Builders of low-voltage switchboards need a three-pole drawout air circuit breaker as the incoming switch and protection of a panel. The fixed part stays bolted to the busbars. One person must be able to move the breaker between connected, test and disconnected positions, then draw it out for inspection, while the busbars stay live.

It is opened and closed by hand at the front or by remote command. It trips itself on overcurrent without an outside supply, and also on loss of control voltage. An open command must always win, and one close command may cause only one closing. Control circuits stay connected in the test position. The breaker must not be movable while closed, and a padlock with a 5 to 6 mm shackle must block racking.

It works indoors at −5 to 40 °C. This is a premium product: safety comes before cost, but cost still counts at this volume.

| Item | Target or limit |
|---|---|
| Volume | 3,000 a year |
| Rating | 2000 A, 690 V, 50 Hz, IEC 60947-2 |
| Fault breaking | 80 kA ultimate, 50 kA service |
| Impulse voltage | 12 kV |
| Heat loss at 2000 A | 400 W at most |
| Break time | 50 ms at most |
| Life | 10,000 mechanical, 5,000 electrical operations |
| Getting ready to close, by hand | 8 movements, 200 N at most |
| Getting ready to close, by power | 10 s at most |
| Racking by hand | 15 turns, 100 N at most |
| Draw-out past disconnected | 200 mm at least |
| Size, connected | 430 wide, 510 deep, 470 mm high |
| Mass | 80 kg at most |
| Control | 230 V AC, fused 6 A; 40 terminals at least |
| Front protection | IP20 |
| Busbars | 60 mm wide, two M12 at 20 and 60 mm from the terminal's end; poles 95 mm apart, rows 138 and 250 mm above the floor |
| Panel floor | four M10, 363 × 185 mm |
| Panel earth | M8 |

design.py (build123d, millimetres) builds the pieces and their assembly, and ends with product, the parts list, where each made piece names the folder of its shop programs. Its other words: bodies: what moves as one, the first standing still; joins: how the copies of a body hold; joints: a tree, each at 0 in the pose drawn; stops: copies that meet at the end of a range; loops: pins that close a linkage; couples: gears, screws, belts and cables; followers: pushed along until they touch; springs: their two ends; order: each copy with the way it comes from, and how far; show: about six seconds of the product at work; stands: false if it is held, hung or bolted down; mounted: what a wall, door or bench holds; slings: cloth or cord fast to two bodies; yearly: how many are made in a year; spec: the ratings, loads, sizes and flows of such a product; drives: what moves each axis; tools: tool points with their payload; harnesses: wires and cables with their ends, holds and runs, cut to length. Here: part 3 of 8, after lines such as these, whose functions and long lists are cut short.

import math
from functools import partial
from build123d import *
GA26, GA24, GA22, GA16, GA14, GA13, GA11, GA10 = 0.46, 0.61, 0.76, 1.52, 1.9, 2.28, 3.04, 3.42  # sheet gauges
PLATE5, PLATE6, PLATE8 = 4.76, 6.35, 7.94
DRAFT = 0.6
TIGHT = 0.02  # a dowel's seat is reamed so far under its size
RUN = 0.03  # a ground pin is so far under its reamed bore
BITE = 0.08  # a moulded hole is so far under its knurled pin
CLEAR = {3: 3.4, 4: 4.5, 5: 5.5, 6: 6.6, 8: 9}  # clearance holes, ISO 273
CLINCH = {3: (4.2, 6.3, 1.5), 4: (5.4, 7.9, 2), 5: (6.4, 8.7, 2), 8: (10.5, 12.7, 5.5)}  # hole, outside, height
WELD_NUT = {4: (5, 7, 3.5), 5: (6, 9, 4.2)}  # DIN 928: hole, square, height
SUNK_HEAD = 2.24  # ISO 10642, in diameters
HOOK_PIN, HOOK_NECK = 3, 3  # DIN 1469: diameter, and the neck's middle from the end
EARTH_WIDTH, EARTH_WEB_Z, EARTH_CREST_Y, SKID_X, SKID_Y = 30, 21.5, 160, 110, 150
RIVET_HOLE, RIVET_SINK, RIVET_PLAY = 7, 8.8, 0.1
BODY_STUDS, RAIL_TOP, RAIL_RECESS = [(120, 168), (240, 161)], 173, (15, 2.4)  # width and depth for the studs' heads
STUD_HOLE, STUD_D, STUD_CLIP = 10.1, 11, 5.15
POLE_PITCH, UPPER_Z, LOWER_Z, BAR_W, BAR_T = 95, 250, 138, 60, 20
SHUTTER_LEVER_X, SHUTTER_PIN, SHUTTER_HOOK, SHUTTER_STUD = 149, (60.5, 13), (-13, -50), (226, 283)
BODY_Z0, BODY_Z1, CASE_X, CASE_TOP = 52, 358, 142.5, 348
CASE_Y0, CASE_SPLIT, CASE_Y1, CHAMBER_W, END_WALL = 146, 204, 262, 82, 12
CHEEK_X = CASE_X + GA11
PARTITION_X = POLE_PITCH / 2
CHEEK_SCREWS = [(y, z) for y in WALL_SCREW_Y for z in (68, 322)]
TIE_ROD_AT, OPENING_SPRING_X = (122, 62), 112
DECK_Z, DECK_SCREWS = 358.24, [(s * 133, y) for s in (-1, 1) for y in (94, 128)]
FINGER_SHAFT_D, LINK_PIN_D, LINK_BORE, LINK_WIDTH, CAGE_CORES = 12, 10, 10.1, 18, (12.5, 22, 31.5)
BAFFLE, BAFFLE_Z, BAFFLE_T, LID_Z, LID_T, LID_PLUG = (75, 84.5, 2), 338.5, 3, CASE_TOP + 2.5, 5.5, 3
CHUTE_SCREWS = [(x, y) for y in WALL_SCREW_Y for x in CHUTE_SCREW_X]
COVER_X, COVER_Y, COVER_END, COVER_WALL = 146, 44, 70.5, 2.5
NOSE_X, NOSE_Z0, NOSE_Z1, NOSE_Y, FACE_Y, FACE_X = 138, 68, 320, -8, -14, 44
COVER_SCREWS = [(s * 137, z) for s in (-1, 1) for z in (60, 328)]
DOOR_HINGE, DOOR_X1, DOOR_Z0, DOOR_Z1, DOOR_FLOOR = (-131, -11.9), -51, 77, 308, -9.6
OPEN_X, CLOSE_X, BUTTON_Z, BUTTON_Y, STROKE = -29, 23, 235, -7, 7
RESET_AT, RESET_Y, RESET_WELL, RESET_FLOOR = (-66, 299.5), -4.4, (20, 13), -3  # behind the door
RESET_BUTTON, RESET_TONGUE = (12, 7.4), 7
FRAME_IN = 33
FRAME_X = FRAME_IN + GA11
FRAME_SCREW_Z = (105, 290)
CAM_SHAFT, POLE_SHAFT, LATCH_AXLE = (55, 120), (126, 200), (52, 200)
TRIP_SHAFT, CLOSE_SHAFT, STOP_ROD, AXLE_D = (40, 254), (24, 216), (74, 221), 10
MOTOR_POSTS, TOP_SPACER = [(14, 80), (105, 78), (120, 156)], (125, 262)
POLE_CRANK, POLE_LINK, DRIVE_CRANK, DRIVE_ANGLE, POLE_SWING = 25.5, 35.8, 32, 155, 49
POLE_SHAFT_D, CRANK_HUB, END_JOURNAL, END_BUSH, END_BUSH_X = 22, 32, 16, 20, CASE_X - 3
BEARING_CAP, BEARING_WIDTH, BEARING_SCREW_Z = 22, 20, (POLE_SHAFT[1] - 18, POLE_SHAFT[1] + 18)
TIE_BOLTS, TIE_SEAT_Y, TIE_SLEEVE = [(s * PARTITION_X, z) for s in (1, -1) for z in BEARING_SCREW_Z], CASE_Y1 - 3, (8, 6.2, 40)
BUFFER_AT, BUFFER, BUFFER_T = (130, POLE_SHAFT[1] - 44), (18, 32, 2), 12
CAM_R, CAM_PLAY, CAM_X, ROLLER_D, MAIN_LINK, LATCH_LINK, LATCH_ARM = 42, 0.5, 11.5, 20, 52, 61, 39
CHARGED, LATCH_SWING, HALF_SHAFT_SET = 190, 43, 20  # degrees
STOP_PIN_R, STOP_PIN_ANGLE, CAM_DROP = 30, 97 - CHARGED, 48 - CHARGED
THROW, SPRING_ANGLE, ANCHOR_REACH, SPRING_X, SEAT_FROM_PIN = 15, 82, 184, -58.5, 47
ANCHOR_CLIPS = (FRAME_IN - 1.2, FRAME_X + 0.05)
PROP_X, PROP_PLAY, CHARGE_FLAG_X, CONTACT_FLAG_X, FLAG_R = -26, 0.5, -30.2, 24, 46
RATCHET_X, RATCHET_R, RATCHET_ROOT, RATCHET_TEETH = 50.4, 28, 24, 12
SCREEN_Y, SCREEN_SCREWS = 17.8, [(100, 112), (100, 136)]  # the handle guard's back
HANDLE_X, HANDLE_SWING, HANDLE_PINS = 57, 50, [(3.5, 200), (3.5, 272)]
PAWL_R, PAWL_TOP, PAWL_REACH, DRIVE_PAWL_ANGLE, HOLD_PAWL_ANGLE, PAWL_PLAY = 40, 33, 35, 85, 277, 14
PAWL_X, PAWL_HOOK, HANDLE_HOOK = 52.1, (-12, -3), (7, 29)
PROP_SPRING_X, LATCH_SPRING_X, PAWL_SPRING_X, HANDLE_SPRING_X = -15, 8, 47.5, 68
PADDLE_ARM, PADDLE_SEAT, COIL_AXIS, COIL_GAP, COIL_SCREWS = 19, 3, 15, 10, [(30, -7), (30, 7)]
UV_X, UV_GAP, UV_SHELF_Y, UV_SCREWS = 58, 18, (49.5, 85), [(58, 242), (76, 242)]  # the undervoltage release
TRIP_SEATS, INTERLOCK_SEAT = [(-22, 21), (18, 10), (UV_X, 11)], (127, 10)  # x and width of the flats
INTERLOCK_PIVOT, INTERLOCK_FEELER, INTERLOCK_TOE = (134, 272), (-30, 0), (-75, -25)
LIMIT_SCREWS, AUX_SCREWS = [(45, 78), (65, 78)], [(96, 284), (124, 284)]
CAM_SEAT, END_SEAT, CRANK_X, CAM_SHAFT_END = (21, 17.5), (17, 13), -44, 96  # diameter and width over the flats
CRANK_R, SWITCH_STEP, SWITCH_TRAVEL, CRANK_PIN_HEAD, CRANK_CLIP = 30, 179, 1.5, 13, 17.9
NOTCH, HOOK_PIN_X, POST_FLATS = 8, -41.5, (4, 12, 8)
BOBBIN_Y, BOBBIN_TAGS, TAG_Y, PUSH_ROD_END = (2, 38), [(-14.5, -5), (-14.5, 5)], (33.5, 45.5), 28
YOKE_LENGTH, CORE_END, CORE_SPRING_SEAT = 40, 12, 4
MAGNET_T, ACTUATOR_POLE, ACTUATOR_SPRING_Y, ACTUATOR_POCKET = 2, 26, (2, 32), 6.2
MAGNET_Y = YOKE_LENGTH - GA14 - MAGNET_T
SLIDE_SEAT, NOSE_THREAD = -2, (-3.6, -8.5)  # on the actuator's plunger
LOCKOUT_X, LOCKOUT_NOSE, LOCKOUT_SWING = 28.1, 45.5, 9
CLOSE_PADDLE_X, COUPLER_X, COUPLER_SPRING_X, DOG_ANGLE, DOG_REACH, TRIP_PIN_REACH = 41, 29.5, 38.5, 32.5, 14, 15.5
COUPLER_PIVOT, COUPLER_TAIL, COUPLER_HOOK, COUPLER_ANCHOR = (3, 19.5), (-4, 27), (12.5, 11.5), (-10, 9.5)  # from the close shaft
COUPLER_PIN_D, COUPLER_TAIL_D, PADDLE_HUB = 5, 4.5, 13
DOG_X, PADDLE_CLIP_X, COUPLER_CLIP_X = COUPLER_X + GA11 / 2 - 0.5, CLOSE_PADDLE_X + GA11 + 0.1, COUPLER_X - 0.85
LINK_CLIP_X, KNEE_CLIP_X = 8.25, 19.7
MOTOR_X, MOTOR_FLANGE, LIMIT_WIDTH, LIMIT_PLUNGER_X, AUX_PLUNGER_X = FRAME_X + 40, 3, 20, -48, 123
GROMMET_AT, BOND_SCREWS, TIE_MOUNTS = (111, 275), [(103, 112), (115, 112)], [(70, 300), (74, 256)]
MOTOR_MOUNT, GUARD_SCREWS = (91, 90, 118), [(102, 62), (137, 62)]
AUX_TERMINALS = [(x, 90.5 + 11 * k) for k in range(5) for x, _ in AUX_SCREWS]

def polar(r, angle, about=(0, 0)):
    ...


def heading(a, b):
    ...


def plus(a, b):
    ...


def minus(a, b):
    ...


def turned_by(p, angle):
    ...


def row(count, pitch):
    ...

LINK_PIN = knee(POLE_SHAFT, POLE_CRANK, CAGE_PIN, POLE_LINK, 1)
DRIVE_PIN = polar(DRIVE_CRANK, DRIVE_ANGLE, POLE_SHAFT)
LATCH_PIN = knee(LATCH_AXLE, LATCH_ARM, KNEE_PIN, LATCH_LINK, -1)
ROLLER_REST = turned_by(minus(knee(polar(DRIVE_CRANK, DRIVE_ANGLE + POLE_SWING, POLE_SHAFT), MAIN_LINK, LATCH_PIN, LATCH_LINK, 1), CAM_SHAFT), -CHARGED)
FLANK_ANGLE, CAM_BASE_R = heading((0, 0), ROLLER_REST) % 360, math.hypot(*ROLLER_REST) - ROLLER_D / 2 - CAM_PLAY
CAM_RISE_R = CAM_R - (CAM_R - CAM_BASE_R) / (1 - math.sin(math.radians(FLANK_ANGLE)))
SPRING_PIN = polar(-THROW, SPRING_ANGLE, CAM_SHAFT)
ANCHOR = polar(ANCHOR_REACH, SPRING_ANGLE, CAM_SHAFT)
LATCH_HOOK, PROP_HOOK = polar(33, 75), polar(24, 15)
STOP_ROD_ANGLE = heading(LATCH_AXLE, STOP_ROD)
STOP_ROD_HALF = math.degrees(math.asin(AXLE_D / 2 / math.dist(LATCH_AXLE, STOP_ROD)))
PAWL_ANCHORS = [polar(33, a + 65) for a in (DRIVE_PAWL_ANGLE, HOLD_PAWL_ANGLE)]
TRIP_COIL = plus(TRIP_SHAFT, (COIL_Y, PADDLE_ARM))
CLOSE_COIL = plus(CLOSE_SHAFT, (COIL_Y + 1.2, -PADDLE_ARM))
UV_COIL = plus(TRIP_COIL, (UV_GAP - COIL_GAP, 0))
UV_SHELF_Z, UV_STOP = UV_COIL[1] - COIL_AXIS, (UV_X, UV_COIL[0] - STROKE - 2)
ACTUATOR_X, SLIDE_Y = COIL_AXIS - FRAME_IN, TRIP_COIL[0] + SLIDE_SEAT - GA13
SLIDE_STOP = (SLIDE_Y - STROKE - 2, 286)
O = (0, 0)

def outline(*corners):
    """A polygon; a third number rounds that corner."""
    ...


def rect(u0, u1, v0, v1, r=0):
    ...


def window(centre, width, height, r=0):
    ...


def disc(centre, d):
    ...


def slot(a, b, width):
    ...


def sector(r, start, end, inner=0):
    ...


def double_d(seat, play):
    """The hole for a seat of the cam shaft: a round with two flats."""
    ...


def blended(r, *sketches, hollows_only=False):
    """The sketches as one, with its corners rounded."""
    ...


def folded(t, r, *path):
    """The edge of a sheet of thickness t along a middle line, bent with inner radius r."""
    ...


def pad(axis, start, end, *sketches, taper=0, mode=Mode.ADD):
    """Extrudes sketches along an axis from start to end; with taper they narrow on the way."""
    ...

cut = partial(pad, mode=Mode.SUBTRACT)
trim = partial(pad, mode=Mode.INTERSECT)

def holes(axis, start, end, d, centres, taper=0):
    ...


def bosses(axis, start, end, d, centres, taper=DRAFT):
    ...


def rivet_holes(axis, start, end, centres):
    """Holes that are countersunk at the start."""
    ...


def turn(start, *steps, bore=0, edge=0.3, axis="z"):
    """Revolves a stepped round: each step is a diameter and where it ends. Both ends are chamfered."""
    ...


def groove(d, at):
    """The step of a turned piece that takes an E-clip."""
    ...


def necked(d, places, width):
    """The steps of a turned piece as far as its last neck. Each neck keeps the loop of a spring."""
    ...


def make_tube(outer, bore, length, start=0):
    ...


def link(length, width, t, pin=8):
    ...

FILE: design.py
def make_chute_lid():  # a grating whose bars span from the front screws to the rear ones; it bears 5 bar
    with BuildPart() as p:
        pad("z", 0, LID_T, rect(-44, 44, CASE_Y0, CASE_Y1, 3), taper=1)
        pad("z", 0, -LID_PLUG, window((0, CASE_SPLIT), *BAFFLE), taper=1)
        cut("z", LID_T, -LID_PLUG, *[window((x, CASE_SPLIT + y), 3, 36, 1.2) for x in row(10, 7.2) for y in row(2, 40)], taper=1)
        holes("z", LID_T, LID_T - 2.2, 8.2, CHUTE_SCREWS, 1)
        holes("z", LID_T, 0, CLEAR[4] + 0.1, CHUTE_SCREWS, DRAFT)
    return p.part


def cheek():
    """A side plate of the breaker, with two tabs for the cover, a flange for the deck and a foot under the case."""
    x, r = CASE_X + GA11 / 2, 2
    front, top = COVER_END + 8, DECK_Z - 8
    pad("x", CASE_X, CHEEK_X, outline((front, BODY_Z0), (SKID_Y - 4, BODY_Z0), (SKID_Y - 4, BODY_Z0 + 4), (CASE_Y1, BODY_Z0 + 4), (CASE_Y1, top, 3),
                                      (front, top, 3), (front, 316), (COVER_END, 316), (COVER_END, 72), (front, 72)))
    pad("y", SKID_Y, CASE_Y1, folded(GA11, r, (x, BODY_Z0 + 6), (x, BODY_Z0 - GA11 / 2), (SKID_X, BODY_Z0 - GA11 / 2)))
    for _, z in COVER_SCREWS[:2]:
        pad("z", z - 8, z + 8, folded(GA11, r, (x, front + 2), (x, COVER_END + GA11 / 2), (128, COVER_END + GA11 / 2)))
    pad("y", 85, 137, folded(GA11, r, (x, top - 2), (x, DECK_Z - GA11 / 2), (126, DECK_Z - GA11 / 2)))
    holes("y", COVER_END, COVER_END + GA11, WELD_NUT[4][0], COVER_SCREWS[2:])
    holes("z", DECK_Z - GA11, DECK_Z, WELD_NUT[4][0], DECK_SCREWS[2:])
    holes("x", CASE_X, CHEEK_X, CLEAR[5], [*CHEEK_SCREWS, TIE_ROD_AT, *GUARD_SCREWS])
    holes("x", CASE_X, CHEEK_X, STUD_HOLE, BODY_STUDS)
    holes("x", CASE_X, CHEEK_X, 6 - TIGHT, [SHUTTER_STUD])
    holes("x", CASE_X, CHEEK_X, END_BUSH, [POLE_SHAFT])
    cut("x", CASE_X, CHEEK_X, slot((134, 306), (134, 334), 9))  # for the flat hook of the lifting yoke, too narrow for a finger


def make_right_cheek():
    feeler = plus(INTERLOCK_PIVOT, INTERLOCK_FEELER)
    with BuildPart() as p:
        cheek()
        cut("x", CASE_X, CHEEK_X, slot(plus(feeler, (0, 0.5)), plus(feeler, (0, 2.5)), 6))
        rivet_holes("x", CHEEK_X, CASE_X, [INTERLOCK_PIVOT])
    return p.part


def make_left_cheek():
    with BuildPart() as p:
        cheek()
        holes("x", CASE_X, CHEEK_X, CLEAR[5], BOND_SCREWS)
        mirror(about=Plane.YZ, mode=Mode.REPLACE)
    return p.part


def make_earth_strap():  # 60 mm2, from the mechanism to the left cheek
    (y, z), web, frame_end, cheek_end = BOND_SCREWS[0], 130, -FRAME_X - GA11 / 2, GA11 / 2 - CASE_X
    with BuildPart() as p:
        pad("z", z - 10, z + 10, folded(GA11, GA11, (frame_end, y - 8), (frame_end, web), (cheek_end, web), (cheek_end, y - 8)))
        holes("x", -FRAME_X, -FRAME_X - GA11, CLEAR[5], BOND_SCREWS)
        holes("x", -CASE_X, GA11 - CASE_X, CLINCH[5][0], BOND_SCREWS)
    return p.part


def make_bottom_guard():  # keeps fingers out of the mechanism
    x, z = CASE_X - GA16 / 2, BODY_Z0 + GA16 / 2
    with BuildPart() as p:
        pad("z", BODY_Z0, BODY_Z0 + GA16, rect(5 - CASE_X, CASE_X - 5, COVER_END + 4, CASE_Y0 - 1))
        for y, high in GUARD_SCREWS:
            pad("y", y - 8, y + 8, folded(GA16, GA16, (-x, high + 8), (-x, z), (x, z), (x, high + 8)))
        holes("x", -CASE_X, CASE_X, CLINCH[5][0], GUARD_SCREWS)
    return p.part


def tapped_rod(d, length, thread, necks):
    with BuildPart() as p:
        turn(-length / 2, *necked(d, necks, 3), (d, length / 2))
        for s in (-1, 1):
            holes("z", s * length / 2, s * (length / 2 - 13), thread, [O])
    return p.part


def make_tie_rod():  # also anchors the opening springs
    return tapped_rod(10, 2 * CASE_X, 5, (-OPENING_SPRING_X, OPENING_SPRING_X))


# ---------------------------------------------------------------- breaker: pole shaft and toggle
def make_pole_shaft():  # each pole stands between two of its four bearings
    shoulder = END_BUSH_X - 0.3
    with BuildPart() as p:
        turn(-CHEEK_X, (END_JOURNAL - 0.08, -shoulder), (POLE_SHAFT_D, shoulder), (END_JOURNAL - 0.08, CHEEK_X), edge=0.8)
    return p.part


def make_end_bush():
    with BuildPart() as p:
        turn(0, (END_BUSH + 5, CASE_X - END_BUSH_X), (END_BUSH + 0.05, CHEEK_X - END_BUSH_X + 0.5), bore=END_JOURNAL)
    return p.part


def make_tie_sleeve():  # insulates a tie bolt where it crosses the joint of the case
    return make_tube(*TIE_SLEEVE, -TIE_SLEEVE[2] / 2)


STRIKE = (CASE_Y0 - BUFFER_T - PLATE5 - POLE_SHAFT[0], BUFFER_AT[1] - POLE_SHAFT[1])  # the strike plate's seat when open


def make_stop_arm():
    (y, z), half = STRIKE, BUFFER[1] / 2
    with BuildPart() as p:
        pad("x", -PLATE6 / 2, PLATE6 / 2, blended(2, disc(O, CRANK_HUB + 1), outline((y, 0), (y, z - half), (y - 8, z - half), (-16, -22, 20), (-16, 0))))
        holes("x", -PLATE6, PLATE6, POLE_SHAFT_D + 0.1, [O])
    return p.part


def make_strike_plate():
    with BuildPart() as p:
        pad("y", 0, PLATE5, window(O, *BUFFER))
    return p.part


def make_opening_buffer():  # the two take the 11 J of opening on their whole faces, and give a fifth of their thickness
    with BuildPart() as p:
        pad("y", 0, -BUFFER_T, window(O, *BUFFER))
    return p.part


def make_pole_crank():
    ends = [minus(LINK_PIN, POLE_SHAFT), minus(DRIVE_PIN, POLE_SHAFT)]
    with BuildPart() as p:
        pad("x", -PLATE5 / 2, PLATE5 / 2, disc(O, CRANK_HUB), slot(O, ends[0], LINK_WIDTH), slot(O, ends[1], 17))
        cut("x", -PLATE5, PLATE5, disc(O, POLE_SHAFT_D + 0.1), disc(ends[0], LINK_PIN_D), disc(ends[1], 8))
    return p.part


def bearing_half(depth, hole):
    x = BEARING_WIDTH / 2
    with BuildPart() as p:
        pad("x", -x, x, rect(0, depth, -24, 24))
        holes("x", -x, x, POLE_SHAFT_D + 0.1, [O])  # for bright bar
        holes("y", 0, depth, hole, [(0, z - POLE_SHAFT[1]) for z in BEARING_SCREW_Z])
    return p.part


def make_shaft_bearing():
    return bearing_half(CASE_Y0 - POLE_SHAFT[0], CLEAR[6])


def make_bearing_cap():  # two bolts through both case halves tie it to the wall that carries the terminals
    return bearing_half(BEARING_CAP, 6)


def make_drive_pin():  # its tail carries an opening spring or works the flag
    with BuildPart() as p:
        turn(-9.8, (11.5, -8.2), (8 - RUN, LINK_CLIP_X), groove(6, LINK_CLIP_X), *necked(8 - RUN, [OPENING_SPRING_X - POLE_PITCH], 3), (8 - RUN, 32))
    return p.part


def make_main_link():
    return link(MAIN_LINK, 17, PLATE6)


def make_latch_link():
    return link(LATCH_LINK, 16, PLATE5)


def make_knee_pin():
    with BuildPart() as p:
        turn(-21.3, (11.5, -KNEE_CLIP_X), (8 - RUN, KNEE_CLIP_X), groove(6, KNEE_CLIP_X), (8 - RUN, 22))
    return p.part


def make_roller():
    with BuildPart() as p:
        turn(0, (ROLLER_D, 11.3), bore=8)
    return p.part


def latch_face(shaft, side, play):
    """Radius and angle of the face with which a latch bears on a half shaft."""
    reach = math.dist(LATCH_AXLE, shaft)
    return reach - 0.5, heading(LATCH_AXLE, shaft) + side * math.degrees(math.asin((5 + play) / reach))


def make_trip_latch():
    rim, face = latch_face(TRIP_SHAFT, -1, 0)
    pin = minus(LATCH_PIN, LATCH_AXLE)
    with BuildPart() as p:
        pad("x", -PLATE6 / 2, PLATE6 / 2,
            blended(2, disc(O, 26), slot(O, pin, 17), sector(rim, STOP_ROD_ANGLE + STOP_ROD_HALF + 1, face),
                    sector(rim, STOP_ROD_ANGLE + 6, face, 39), hollows_only=True))
        cut("x", -PLATE6, PLATE6, disc(O, 10), disc(pin, 8), disc(LATCH_HOOK, HOOK_PIN))
    return p.part


def make_closing_prop():
    rim, face = latch_face(CLOSE_SHAFT, 1, PROP_PLAY)
    with BuildPart() as p:
        pad("x", 0, PLATE5, blended(1.5, disc(O, 26), sector(rim, face, face + 30), sector(34, -3, STOP_ROD_ANGLE - STOP_ROD_HALF),
                                    outline((-3.9, 0), (-3.9, -52.8), (-13, -51, 1), (-17, -14), (-16, 0)), hollows_only=True))
        cut("x", 0, PLATE5, disc(O, 10), disc(PROP_HOOK, HOOK_PIN))
    return p.part


def make_latch_axle():  # the stop rod is a second one
    with BuildPart() as p:
        turn(-FRAME_X + 0.1, (8 - RUN, -FRAME_IN), (AXLE_D - RUN, FRAME_IN), (8 - RUN, FRAME_X - 0.1))
    return p.part


# Button and closing coil rock the close paddle, which is loose on the close shaft and turns it only through the closing pawl. The pole
# shaft's pin (closed) or the trip shaft's pin (any trip held) presses the lockout onto the pawl's tail, and so lifts it off the shaft's dog.
# The shaft then springs back, and the pawl can't drop behind the dog again until button and coil have let go: one command, one closing.
def make_closing_lockout():
    under, top, (y, z) = LOCKOUT_NOSE, TRIP_SHAFT[1] - 2 - LATCH_AXLE[1], minus(DRIVE_PIN, LATCH_AXLE)
    tail = [(*turned_by((y + u, z + 4 + v), -LOCKOUT_SWING), 2) for u, v in ((5, 6), (5, 0), (-9, 0))]
    with BuildPart() as p:
        pad("x", 0, PLATE5, disc(O, 20), outline(
            (-33.5, under, 1), (-33.5, top, 3), (-19, top, 2), (-14.5, 48.3, 2), (4, 48.3, 12), *tail, (27, 27.5, 4), (14.5, 27.5, 3), (9, 0), (-3, 0),
            (6, 27, 10), (3, 43, 6), (-11, 44, 5), (-17, under, 5)))
        holes("x", 0, PLATE5, AXLE_D + 0.1, [O])
    return p.part


def coupler_lift():
    """How far the lockout lifts the closing pawl while the breaker is closed."""
    centre, tail = turned_by(minus(plus(CLOSE_SHAFT, COUPLER_PIVOT), LATCH_AXLE), -LOCKOUT_SWING), minus(COUPLER_TAIL, COUPLER_PIVOT)
    return 180 + LOCKOUT_SWING - math.degrees(math.asin((LOCKOUT_NOSE - COUPLER_TAIL_D / 2 - centre[1]) / math.hypot(*tail))) - heading(O, tail)


def make_closing_pawl():  # its step pushes the dog, and its finger rests on the dog's end
    end, side = DOG_REACH, 2.4
    edge = [(end - 3, side, 0), (end, side, 0), (end + 0.6, -1, 0), (end + 4, -1, 1), (end + 7, 1.5, 2), (end + 7, 5.5, 4), (end + 1, 16, 0), (end - 4, 14, 0)]
    with BuildPart() as p:
        pad("x", 0, GA11, disc(O, 10), slot(O, minus(COUPLER_TAIL, COUPLER_PIVOT), COUPLER_TAIL_D),
            outline(*[(*minus(turned_by(c[:2], DOG_ANGLE), COUPLER_PIVOT), c[2]) for c in edge]))
        cut("x", 0, GA11, disc(O, COUPLER_PIN_D + 0.1), disc(minus(COUPLER_HOOK, COUPLER_PIVOT), HOOK_PIN))
    return p.part


def make_axle_sleeve():
    return make_tube(14, 10.1, -PROP_X - PLATE5 - PLATE6 / 2 - 0.3)


def half_shaft(centre, clip, end, notch, sense, pin_angle, behind=(), under=()):
    """A shaft with a notch to its middle, through which a latch escapes, a hole for a cross pin, and flats for its paddles."""
    with BuildPart() as p:
        turn(-45, (10 - RUN, -FRAME_X - 1.15), (8, -FRAME_X - 0.1), (10 - RUN, clip), groove(8, clip), (10 - RUN, end), axis="x")
        way = heading(centre, LATCH_AXLE) - sense * HALF_SHAFT_SET
        cut("x", notch - NOTCH / 2, notch + NOTCH / 2, outline(*[turned_by(c, way) for c in ((0, -7), (7, -7), (7, 7), (0, 7))]))
        for axis, flat, seats in (("y", rect(PADDLE_SEAT, 7, -7, 7), behind), ("z", rect(-7, 7, -7, -PADDLE_SEAT), under)):
            for x, width in seats:
                cut("x", x - width / 2 - 0.05, x + width / 2 + 0.05, flat)
                holes(axis, -6, 6, 3, [(x, 0)])
        holes("y", -6, 6, HOOK_PIN, [(HOOK_PIN_X, 0)])
        with Locations(Location((DOG_X, 0, 0), (pin_angle - 90, 0, 0))):
            Cylinder((4 - TIGHT) / 2, 12, mode=Mode.SUBTRACT)
    return p.part


def make_trip_shaft():
    return half_shaft(TRIP_SHAFT, FRAME_X + 0.1, 134, 0, 1, 0, TRIP_SEATS, [INTERLOCK_SEAT])


def make_close_shaft():
    return half_shaft(CLOSE_SHAFT, PADDLE_CLIP_X, 48, PROP_X + PLATE5 / 2, -1, DOG_ANGLE)


def make_trip_paddle():  # the button pushes its foot, the three coils its bridge
    end, bridge = PADDLE_ARM + 4, 13
    legs = [corner for x, _ in TRIP_SEATS[1:] for corner in ((x - 5, bridge), (x - 5, -5), (x + 5, -5), (x + 5, bridge))]
    with BuildPart() as p:
        pad("y", 0, GA14, outline(*[(*c, 1) for c in (
            (-32.5, -end), (-22.5, -end), (-22.5, -5), (-11.5, -5), (-11.5, bridge), *legs[:-1], (UV_X + 5, end), (-23, end), (-32.5, 5))]))
        holes("y", 0, GA14, 3.2, [(x, 0) for x, _ in TRIP_SEATS])
    return p.part


def make_close_paddle():  # the button pushes its pin, the coil its foot
    low, high, y = -PADDLE_ARM - 2, -PADDLE_ARM + 5, PADDLE_SEAT + GA14 - GA11 / 2 + 0.6
    with BuildPart() as p:
        pad("x", 0, GA11, blended(2, disc(O, 21), slot(O, COUPLER_PIVOT, 12.5), outline((-10, 0), (-10, low, 3), (-2, low), (-2, 0)), hollows_only=True))
        pad("z", low, high, folded(GA11, 2, (GA11 / 2, -4), (GA11 / 2, y), (FRAME_X + COIL_AXIS + 5 - CLOSE_PADDLE_X, y)))
        cut("x", 0, GA11, disc(O, PADDLE_HUB), disc(COUPLER_PIVOT, 6))
    return p.part


def make_paddle_hub():
    with BuildPart() as p:
        turn(FRAME_X + 0.1, (PADDLE_HUB - 0.08, CLOSE_PADDLE_X + GA11), bore=10.1)
    return p.part


def make_paddle_pin():  # carries the closing pawl
    with BuildPart() as p:
        turn(CLOSE_X - 4, (COUPLER_PIN_D, COUPLER_CLIP_X), groove(4, COUPLER_CLIP_X), (COUPLER_PIN_D, COUPLER_X + GA11 + 0.15), (5.92, CLOSE_PADDLE_X + GA11))
    return p.part


def make_interlock_paddle():
    with BuildPart() as p:
        pad("z", 0, -GA14, rect(-5, 5, -5, PADDLE_ARM + 4, 1))
        holes("z", 0, -GA14, 3.2, [O])
    return p.part


def make_interlock_lever():  # turns the trip shaft between the racking positions
    with BuildPart() as p:
        pad("x", 0, PLATE5, disc(O, 19), slot(O, INTERLOCK_FEELER, 14), slot(INTERLOCK_FEELER, INTERLOCK_TOE, 12))
        cut("x", 0, PLATE5, disc(O, 10.1), disc(INTERLOCK_FEELER, 5 - TIGHT), disc(INTERLOCK_TOE, 4 - TIGHT))
    return p.part


def make_charge_flag():  # the cam's stop pin lifts it, its weight drops it
    tail = STOP_ROD_ANGLE - STOP_ROD_HALF
    with BuildPart() as p:
        pad("x", 0, 2.5, disc(O, 22), sector(FLAG_R, 195, 219), outline(O, polar(34, tail), polar(34, tail - 9), polar(9, tail - 50)),
            outline(polar(8, 283), polar(53, 283), polar(53, 276), polar(9, 235)))
        pad("x", 0, 16, sector(FLAG_R, 181, 219, FLAG_R - 2.2), taper=DRAFT)
        pad("x", -2.6, 4, disc(O, 15))
        holes("x", -2.6, 4, 10.2, [O], -DRAFT)
    return p.part


def make_contact_flag():  # the pole shaft's pin runs in its slot
    way, reach = heading(LATCH_AXLE, DRIVE_PIN), math.dist(LATCH_AXLE, DRIVE_PIN)
    with BuildPart() as p:
        pad("x", 0, 2.5, disc(O, 22), sector(FLAG_R, 202, 234), slot(O, polar(reach + 2, way), 16))
        for end in (-10, 8):
            pad("x", 0, end, sector(FLAG_R, 181, 234, FLAG_R - 2.2), taper=DRAFT)
        for end in (PLATE6 / 2 + 0.2 - CONTACT_FLAG_X, LOCKOUT_X - 0.2 - CONTACT_FLAG_X):
            bosses("x", 0, end, 15, [O])
            holes("x", 0, end, 10.15, [O], -DRAFT)
        cut("x", 0, 2.5, slot(polar(math.dist(LATCH_AXLE, POLE_SHAFT) - DRIVE_CRANK - 0.5, way), polar(reach + 2, way), 8.2))
    return p.part

# ---------------------------------------------------------------- breaker: frames and charging gear
def frame(*shoulder):
    """The right-hand frame with all that both frames have. The shoulder is its outline round the half shafts."""
    x, rear = FRAME_IN + GA11 / 2, CASE_Y0 - 8
    pad("x", FRAME_IN, FRAME_X, outline((5, 71.5, 4), (46, 71.5), (51, 67), (72, 67), (76, 69), (rear, 69, 4), (rear, 304), (100, 315, 8),
                                        *shoulder, (14, 180, 8), (5, 160, 8)))
    for z in FRAME_SCREW_Z:
        pad("z", z - 13, z + 13, folded(GA11, 2.5, (x, rear - 2), (x, CASE_Y0 - GA11 / 2), (PARTITION_X + 9, CASE_Y0 - GA11 / 2)))
    holes("y", rear, CASE_Y0, CLEAR[6], [(PARTITION_X, z) for z in FRAME_SCREW_Z])
    cut("x", FRAME_IN, FRAME_X, slot(POLE_SHAFT, plus(POLE_SHAFT, (20, 0)), POLE_SHAFT_D + 1), disc(CAM_SHAFT, 42), disc(LATCH_AXLE, 8),
        disc(STOP_ROD, 8), disc(ANCHOR, 12), disc(TRIP_SHAFT, 10), disc(CLOSE_SHAFT, 10))
    holes("x", FRAME_IN, FRAME_X, CLEAR[6], [*MOTOR_POSTS, TOP_SPACER])
    holes("x", FRAME_IN, FRAME_X, 9.5, [GROMMET_AT])
    holes("x", FRAME_IN, FRAME_X, CLEAR[3], [plus(TRIP_COIL, c) for c in COIL_SCREWS])


def make_right_frame():  # the trip paddle reaches over its shoulder
    with BuildPart() as p:
        frame((48, 315, 8), (48, 265, 3), (24, 265, 6), (24, 244, 2), (41, 244, 3), (48, 234, 3), (48, 220, 3), (36, 220, 3), (31, 226, 4), (22, 226, 2),
              (18, 231, 2), (10, 231, 3), (10, 210, 6), (14, 204, 6))
        holes("x", FRAME_IN, FRAME_X, HOOK_PIN, [plus(CLOSE_SHAFT, COUPLER_ANCHOR)])
        holes("x", FRAME_IN, FRAME_X, CLEAR[3], [plus(CLOSE_COIL, c) for c in COIL_SCREWS])
        holes("x", FRAME_IN, FRAME_X, 3, UV_SCREWS)
        cut("x", FRAME_IN, FRAME_X, disc(polar(PAWL_R, HOLD_PAWL_ANGLE, CAM_SHAFT), 10.1), disc(plus(CAM_SHAFT, PAWL_ANCHORS[1]), HOOK_PIN))
    return p.part


def make_left_frame():
    with BuildPart() as p:
        frame((62, 315, 8), (24, 286, 8), (24, 245, 2), (33, 245, 2), (40, 238, 2), (37, 225.5, 2), (14, 225.5, 8))
        holes("x", FRAME_IN, FRAME_X, 13, [DRIVE_PIN])
        holes("x", FRAME_IN, FRAME_X, 3, LIMIT_SCREWS)
        holes("x", FRAME_IN, FRAME_X, 4 - TIGHT, [SLIDE_STOP])
        holes("x", FRAME_IN, FRAME_X, CLINCH[5][0], BOND_SCREWS)
        mirror(about=Plane.YZ, mode=Mode.REPLACE)
    return p.part


def make_frame_spacer():  # the top one anchors two springs
    return tapped_rod(10, 2 * FRAME_IN, 6, (PROP_SPRING_X, LATCH_SPRING_X))


def make_motor_post():  # two of them also stop the handle
    top = MOTOR_X - FRAME_X
    with BuildPart() as p:
        turn(-12, (6, -2), (4.6, 0), *necked(10, [HANDLE_SPRING_X - FRAME_X], 1.5), (10, top))
        holes("z", top, top - 13, 6, [O])
        cut("z", *POST_FLATS[:2], window(O, 12, 12) - window(O, POST_FLATS[2], 12))
    return p.part


def make_bearing_housing():
    with BuildPart() as p:
        turn(-2, (46, 0), (42.03, 10), bore=31)
        holes("z", -2, 8.1, 35.02, [O])  # H7 once it is pressed in, for the standing ring of the 6003 bearing
    return p.part


def make_cam_shaft():
    def flats(x0, x1, across):
        cut("x", x0, x1, *[outline(*[turned_by((s * u, v), SPRING_ANGLE) for u, v in ((across / 2, -12), (13, -12), (13, 12), (across / 2, 12))])
                           for s in (-1, 1)])

    cam, end, seat, start = CAM_SEAT[0], END_SEAT[0], FRAME_IN - 2, CRANK_X - 7.6
    with BuildPart() as p:
        turn(start, (end, -seat - 10), (end + 0.01, -seat), (cam, -CAM_X), (25, CAM_X), (cam, seat), (end + 0.01, seat + 10), (end, CAM_SHAFT_END),
             edge=0.5, axis="x")  # k5 under the 6003 bearings
        for s in (-1, 1):
            flats(s * CAM_X, s * seat, CAM_SEAT[1])
        flats(start, CRANK_X, END_SEAT[1])
        flats(RATCHET_X, CAM_SHAFT_END, END_SEAT[1])
        holes("x", start, start + 9, 5, [O])
    return p.part


def cam_outline(stock=0):
    rise = (0, CAM_R - CAM_RISE_R)
    with BuildSketch() as s:
        add([sector(CAM_R + stock, CAM_DROP, 90), Pos(*rise) * sector(CAM_RISE_R + stock, 90, FLANK_ANGLE),
             outline(O, rise, polar(CAM_RISE_R + stock, FLANK_ANGLE, rise), turned_by((CAM_BASE_R + stock, 4), FLANK_ANGLE))])
        add(slot(ROLLER_REST, polar(20, -25 - CHARGED, ROLLER_REST), ROLLER_D + 1.4), mode=Mode.SUBTRACT)
    return s.sketch


def make_closing_cam(stock=0):  # a flank, a rise, a dwell that holds the contacts closed, and a hollow in which the toggle resets
    with BuildPart() as p:
        pad("x", 0, PLATE8, cam_outline(stock))
        cut("x", 0, PLATE8, double_d(CAM_SEAT, -0.03), disc(polar(STOP_PIN_R, STOP_PIN_ANGLE), 8 - TIGHT))
    return p.part


def make_spring_crank():  # its rim holds the motor's limit switch on; the plunger drops off the step just past dead centre
    step, pin = 270 - SWITCH_STEP, minus(SPRING_PIN, CAM_SHAFT)
    root = polar(CRANK_R - SWITCH_TRAVEL - 0.8, step)
    with BuildPart() as p:
        pad("x", 0, PLATE8, disc(O, 2 * CRANK_R))
        cut("x", 0, PLATE8, outline(root, polar(CRANK_R + 5, step), polar(25, step - 101, root)), double_d(END_SEAT, -0.03), disc(pin, 10))
        holes("x", PLATE8, PLATE8 - 1.5, CRANK_PIN_HEAD, [pin], 45)
    return p.part


def make_crank_cap():  # clamps the crank against its shoulder
    with BuildPart() as p:
        pad("z", 0, GA11, disc(O, 19.4))
        holes("z", 0, GA11, CLEAR[5], [O])
        holes("z", GA11, 0, 5 * SUNK_HEAD, [O], 45)
    return p.part


def make_crank_pin():  # its head lies flush in the back of the crank
    with BuildPart() as p:
        turn(0, (10.03, CRANK_CLIP), groove(8, CRANK_CLIP), (10.03, 21))
        pad("z", 0, 1.5, disc(O, CRANK_PIN_HEAD), taper=45)
    return p.part


def make_spring_rod():
    far = ANCHOR_REACH + THROW
    half = [(0, 11), (SEAT_FROM_PIN - 14, 11), (SEAT_FROM_PIN - 6, 17), (SEAT_FROM_PIN, 17), (SEAT_FROM_PIN, 11.5), (far + 12, 11.5, 6)]
    with BuildPart() as p:
        pad("x", -PLATE6 / 2, PLATE6 / 2, disc(O, 22), outline(*half, *[(c[0], -c[1], *c[2:]) for c in half[::-1]]))
        cut("x", -PLATE6, PLATE6, disc(O, 10.1), slot((far - 2 * THROW - 1, 0), (far + 0.5, 0), 12.2))
    return p.part


def make_spring_seat():
    with BuildPart() as p:
        pad("y", 0, PLATE5, disc(O, 38))
        cut("y", 0, PLATE5, window(O, PLATE6 + 0.25, 23.25))
    return p.part


def make_anchor_pin():  # plain where the spring bends it: both clips lie at the right frame
    with BuildPart() as p:
        turn(SPRING_X - 19, *[step for x in ANCHOR_CLIPS for step in ((12 - RUN, x), groove(9, x))], (12 - RUN, 40))
    return p.part


def make_ratchet():  # one tooth is left out, so that the handle idles when the spring is charged
    step, first = 360 / RATCHET_TEETH, DRIVE_PAWL_ANGLE + PAWL_REACH + PAWL_PLAY
    faces = [first - k * step for k in range(RATCHET_TEETH) if k != RATCHET_TEETH // 2]
    with BuildPart() as p:
        pad("x", 0, PLATE6, disc(O, 2 * RATCHET_ROOT),
            *[outline(polar(20, a), polar(RATCHET_R, a), polar(RATCHET_R, a + 2), polar(RATCHET_ROOT - 0.5, a + 15)) for a in faces])
        cut("x", 0, PLATE6, double_d(END_SEAT, 0.15))
        holes("x", 0, PLATE6, 2, [polar(RATCHET_ROOT, a - 2.2) for a in faces])  # round roots
    return p.part


def make_pawl():  # the ratchet's middle lies under its pivot
    wheel, way = (0, -PAWL_R), 90 + PAWL_REACH
    with BuildPart() as p:
        pad("x", 0, PLATE5, disc(O, 17), outline(polar(RATCHET_ROOT + 0.02, way, wheel), (*polar(PAWL_TOP, way, wheel), 2), (-18, -2, 6),
                                                 (-4, 7.4), (-2, -8), (-12.5, -9, 3)))
        cut("x", 0, PLATE5, disc(O, 10), disc(PAWL_HOOK, HOOK_PIN))
    return p.part


def make_pawl_stud():
    end = PAWL_X + PLATE5 + 0.1 - FRAME_X
    with BuildPart() as p:
        turn(-GA11, (10, 0), (15, PAWL_X - 0.1 - FRAME_X), (9.95, end), groove(8, end), (9.95, end + 2.6))
    return p.part


HANDLE_FACE = [minus(c, CAM_SHAFT) for c in ((-5, 290), (-5, 178), (22, 112))]
GRIP_BACK = [minus(c, CAM_SHAFT) for c in ((24.6, 112), (13, 144), (9, 180), (9, 290.3))]


def make_handle_lever():
    top, bend, _ = HANDLE_FACE
    post = minus(MOTOR_POSTS[1], CAM_SHAFT)
    ear = heading(O, post) + math.degrees(math.asin(11.5 / math.hypot(*post)))
    with BuildPart() as p:
        pad("x", 0, PLATE5, disc(O, 40), sector(31, 180, 240), slot(O, polar(76, ear), 13),
            outline(*[turned_by(c, ear) for c in ((0, -12), (52, -6.5), (52, 6.5), (0, 12))]),
            outline((top[0] + 2.7, top[1] - 4, 2), (bend[0] + 2.7, bend[1] + 1), (-29, -9, 8), (0, -15), (16, 5), (14, 50, 8),
                    (-34, 54, 10), (top[0] + 17, 72, 20), (top[0] + 14, top[1] - 4, 2)))
        holes("x", 0, PLATE5, 17.1, [O])
        rivet_holes("x", PLATE5, 0, [polar(PAWL_R, DRIVE_PAWL_ANGLE)])
        holes("x", 0, PLATE5, HOOK_PIN, [PAWL_ANCHORS[0], HANDLE_HOOK])
        holes("x", 0, PLATE5, 3 - TIGHT, [minus(c, CAM_SHAFT) for c in HANDLE_PINS])
    return p.part


def make_handle_grip():
    top, bend, foot = HANDLE_FACE

    def behind(depth, short=0):
        """The corners of a line that runs depth behind the grip's face."""
        return [(top[0] + depth, top[1] - short), (bend[0] + depth, bend[1] + depth * 0.2), (foot[0] + depth * 1.08, foot[1])]

    with BuildPart() as hollow:
        pad("y", top[0], 0, *[rect(x - half, x + half, foot[1] - 1, top[1] - 3) for x, half in ((-5.9, 1.3), (0, PLATE5 / 2 + 0.02), (5.9, 1.3))], taper=-DRAFT)
        trim("x", -10, 10, outline(*behind(2.5), (0, foot[1]), (0, top[1])))
    with BuildPart() as p:
        pad("y", top[0] + 30, top[0], rect(-9.8, 9.8, foot[1] - 1, top[1] + 1), taper=DRAFT)
        trim("x", -10, 10, outline((*top, 2), bend, foot, *GRIP_BACK))
        add(hollow.part, mode=Mode.SUBTRACT)
        for x in row(5, 3):
            cut("x", x - 0.6, x + 0.6, outline(*behind(0.5, -1), (top[0] - 2, foot[1]), (top[0] - 2, top[1] + 1)))
        holes("x", -10, 10, 3, [minus(c, CAM_SHAFT) for c in HANDLE_PINS])
    return p.part


def make_handle_guard():  # shuts the handle's trough against fingers, but for a slit for the lever
    y, edge, foot, top = SCREEN_Y - GA16 / 2, 118, 105, 267
    with BuildPart() as p:
        pad("y", SCREEN_Y - GA16, SCREEN_Y, outline((46, 160, 2), (82, 160, 4), (82, foot, 3), (edge - 8, foot), (edge - 8, top), (69.5, top, 2),
                                                    (69.5, 291, 2), (49, 291, 2), (49, top), (46, top)))
        pad("z", foot, top, folded(GA16, GA16, (edge - 10, y), (edge, y), (edge, y - 11)))
        cut("y", SCREEN_Y - GA16, SCREEN_Y, rect(HANDLE_X - 0.8, HANDLE_X + PLATE5 + 0.8, 150, 192, 1))
        holes("y", SCREEN_Y - GA16, SCREEN_Y, CLEAR[4], SCREEN_SCREWS)
    return p.part


MOUNT_HOLE, *SCREEN_HOLES = [minus(c, (MOTOR_X, CAM_SHAFT[1])) for c in (MOTOR_MOUNT[::2], *SCREEN_SCREWS)]
MOTOR_THREADS = [(MOUNT_HOLE, 35, 27), *[(c, SCREEN_Y - CAM_SHAFT[0], -29) for c in SCREEN_HOLES]]


def make_motor_case():
    posts = [minus(c, CAM_SHAFT) for c in MOTOR_POSTS]
    with BuildPart() as p:
        pad("x", 0, MOTOR_FLANGE, window(O, 76, 78, 14), *[slot(O, c, 16) for c in posts])
        pad("x", MOTOR_FLANGE, 50, window(O, 70, 72, 14))
        pad("z", 36, 100, disc((27, -3), 46))
        pad("z", 100, 108, disc((27, -3), 36))
        holes("x", 0, 24.2, 26.1, [O])
        holes("x", 0, MOTOR_FLANGE, CLEAR[6], posts)
        bosses("y", -35, SCREEN_Y - CAM_SHAFT[0], 10, SCREEN_HOLES)
        for c, start, end in MOTOR_THREADS:
            holes("y", start, end, 4, [c])
    return p.part


def make_motor_hub():
    with BuildPart() as p:
        turn(HANDLE_X + PLATE5 + 0.2, (26, 100), axis="x")
        cut("x", HANDLE_X, 97, double_d(END_SEAT, 0.15))
    return p.part


def make_limit_switch():
    with BuildPart() as p:
        pad("x", -FRAME_X, -FRAME_X - LIMIT_WIDTH, rect(40, 70, 72, 87, 2))
        holes("x", -FRAME_X, -FRAME_X - LIMIT_WIDTH, 3.2, LIMIT_SCREWS)
        holes("z", 87, 78.5, 5.1, [(LIMIT_PLUNGER_X, CAM_SHAFT[0])])
    return p.part


def make_aux_switch():
    with BuildPart() as p:
        pad("x", 88, 132, rect(84, CASE_Y0, 236, 266, 2), rect(CASE_Y0 - 4, CASE_Y0, 260, 291))
        cut("z", 266, 260, *[window(c, 12, 9) for c in AUX_TERMINALS])
        holes("y", CASE_Y0 - 4, CASE_Y0, CLEAR[4], AUX_SCREWS)
        holes("z", 236, 244.5, 5.1, [(AUX_PLUNGER_X, DRIVE_PIN[0])])
    return p.part


def make_switch_plunger(length):
    with BuildPart() as p:
        turn(0, (5, length), edge=1)
    return p.part


# ---------------------------------------------------------------- breaker: release coils
def yoke():
    x, t = COIL_AXIS - GA14 / 2, GA14 / 2
    pad("z", -12, 12, folded(GA14, GA14, (-11, t), (x, t), (x, YOKE_LENGTH - t), (-11, YOKE_LENGTH - t)))
    holes("x", COIL_AXIS - GA14, COIL_AXIS, CLINCH[3][0], COIL_SCREWS)


def make_coil_yoke():
    with BuildPart() as p:
        yoke()
        rivet_holes("y", 0, GA14, [O])
        holes("y", YOKE_LENGTH - GA14, YOKE_LENGTH, 10.1, [O])
    return p.part


def make_coil_bobbin():
    front, rear = BOBBIN_Y
    with BuildPart() as p:
        pad("y", front, rear, disc(O, 22))
        pad("y", rear - 3, rear, rect(-17, 0, -7.5, 7.5, 2))
        cut("x", -18, 18, outline(*[(y + s * wall, s * z) for y, s in ((front, 1), (rear, -1)) for wall, z in ((1.05, -12), (1.2, 0), (1.05, 12))]))
        pad("y", front, rear, disc(O, 12.4))
        bosses("y", rear, rear + 2.5, 3.4, BOBBIN_TAGS)
        pad("y", rear, rear + 1.9, rect(-12.4, -11.1, -7, 7), taper=DRAFT)  # keys it to the yoke
        for end in BOBBIN_Y:
            holes("y", (front + rear) / 2, end, 10.1, [O], -DRAFT)
        holes("y", *TAG_Y, 1 - BITE, BOBBIN_TAGS)
    return p.part


def make_coil_winding():  # its two ends are soldered to the bobbin's tags
    with BuildPart() as p:
        turn(3.2, (21, 36.8), bore=12.4, edge=0, axis="y")
        for x, z in BOBBIN_TAGS:
            pad("x", -8, x + 0.48, disc((TAG_Y[0] + 1.5, z), 0.5))
    return p.part


def make_coil_core():  # riveted into the yoke
    with BuildPart() as p:
        turn(0, (RIVET_HOLE, GA14), (10, CORE_END), edge=0.2, axis="y")
        pad("y", 0, 1, disc(O, RIVET_SINK), taper=45)
        holes("y", 0, CORE_END, 4.1, [O])
        holes("y", CORE_END, CORE_SPRING_SEAT, 7, [O])
    return p.part


def make_coil_plunger():
    with BuildPart() as p:
        turn(CORE_END + STROKE, (9.95, 47), axis="y")
        holes("y", CORE_END + STROKE, PUSH_ROD_END, 4 - TIGHT, [O])
    return p.part


def make_push_rod():  # not magnetic
    with BuildPart() as p:
        turn(-COIL_GAP, (4, -0.7), (3.2, 0), (4, PUSH_ROD_END), axis="y")
    return p.part


# ---------------------------------------------------------------- breaker: trip actuator
# A magnet holds the plunger with 45 N against a spring of 31 N. The trip unit's pulse cancels the magnet's flux; the spring then turns
# the trip shaft and throws the reset button out. The breaker can't be closed until that button is pushed home.
def make_actuator_yoke():
    with BuildPart() as p:
        yoke()
        holes("y", 0, GA14, 10.1, [O])
    return p.part


def make_actuator_core():
    with BuildPart() as p:
        turn(ACTUATOR_POLE, (10, MAGNET_Y), edge=0.2, axis="y")
        holes("y", ACTUATOR_POLE, ACTUATOR_SPRING_Y[1], ACTUATOR_POCKET, [O])
    return p.part


def make_actuator_plunger():
    with BuildPart() as p:
        turn(-COIL_GAP, (3, NOSE_THREAD[1]), (4, NOSE_THREAD[0]), (3, SLIDE_SEAT), (9.95, ACTUATOR_POLE), edge=0.2, axis="y")
        holes("y", ACTUATOR_POLE, ACTUATOR_SPRING_Y[0], ACTUATOR_POCKET, [O])
    return p.part


def make_reset_slide():  # leads from the plunger round the left frame to the reset button
    (x, z), y, foot, half = RESET_AT, SLIDE_Y + GA13 / 2, TRIP_COIL[1] - 6, RESET_TONGUE / 2
    left, right, front, rear, tip = 1 - FRAME_IN, ACTUATOR_X + 7, 25, 35, RESET_Y + 2
    with BuildPart() as p:
        pad("x", left, right, folded(GA13, GA13, (y, foot), (y, z), (rear + 5, z)))
        pad("z", z - GA13 / 2, z + GA13 / 2, outline(
            (left, rear + 5), (right, rear + 5), (right, front, 10), (x + half, front, 3), (x + half, tip, 0.5), (x - half, tip, 0.5),
            (x - half, rear, 6), (left, rear, 3)))
        cut("y", SLIDE_Y, SLIDE_Y + GA13, slot((ACTUATOR_X, TRIP_COIL[1]), (ACTUATOR_X, foot - 2), 4.1))
    return p.part


def make_reset_button():
    with BuildPart() as p:
        pad("y", 13, 0, window(O, *RESET_BUTTON, 2), taper=DRAFT)
        fillet(p.faces().sort_by(Axis.Y)[0].edges(), 0.8)
        cut("y", 13, 7, window(O, RESET_TONGUE + 1.4, GA13 + 1.4, 0.6), taper=DRAFT)
        cut("y", 2, 7, window(O, RESET_TONGUE + 0.05, GA13 + 0.05), taper=-DRAFT)
    return p.part


# ---------------------------------------------------------------- breaker: undervoltage release
# It stands energised: the coil holds the plunger against a spring of 24 N. Under half the rated voltage its driver cuts the current;
# the spring then turns the trip shaft and keeps it turned. From 85% of the voltage the driver pulls the plunger in again.
def make_undervoltage_bracket():
    x, z, screws_y = FRAME_X + GA11 / 2, UV_SHELF_Z - GA11 / 2, UV_COIL[0] + YOKE_LENGTH
    with BuildPart() as p:
        pad("y", *UV_SHELF_Y, folded(GA11, 2, (x, UV_SCREWS[0][1] - 8), (x, z), (UV_X + 14, z)))
        holes("x", FRAME_X, FRAME_X + GA11, CLEAR[3], UV_SCREWS)
        holes("z", UV_SHELF_Z - GA11, UV_SHELF_Z, CLEAR[3], [(UV_X + across, screws_y - along) for along, across in COIL_SCREWS])
        holes("z", UV_SHELF_Z - GA11, UV_SHELF_Z, 4 - TIGHT, [UV_STOP])
    return p.part


def make_undervoltage_core():  # riveted into the yoke
    with BuildPart() as p:
        turn(ACTUATOR_POLE, (10, YOKE_LENGTH - GA14), (RIVET_HOLE, YOKE_LENGTH), edge=0.2, axis="y")
        pad("y", YOKE_LENGTH, YOKE_LENGTH - 1, disc(O, RIVET_SINK), taper=45)
        holes("y", ACTUATOR_POLE, ACTUATOR_SPRING_Y[1], ACTUATOR_POCKET, [O])
    return p.part


def make_undervoltage_plunger():
    with BuildPart() as p:
        turn(-UV_GAP, (3, 2 - UV_GAP), (4, 0), (9.95, ACTUATOR_POLE), edge=0.2, axis="y")
        holes("y", ACTUATOR_POLE, ACTUATOR_SPRING_Y[0], ACTUATOR_POCKET, [O])
    return p.part


# ---------------------------------------------------------------- breaker: cover, buttons and boards
def nose(x1, inset, radius):
    x0, z0, z1, x1 = inset - NOSE_X, NOSE_Z0 + inset, NOSE_Z1 - inset, x1 - inset
    return outline((x0, z0, 6 - inset), (x1, z0, radius - inset), (x1, z1, radius - inset), (x0, z1, 6 - inset))


def door_edge(x0, gap):
    return outline((x0, DOOR_Z0 - gap), (DOOR_X1 + gap, DOOR_Z0 - gap, 8 + gap), (DOOR_X1 + gap, DOOR_Z1 + gap, 8 + gap), (x0, DOOR_Z1 + gap))
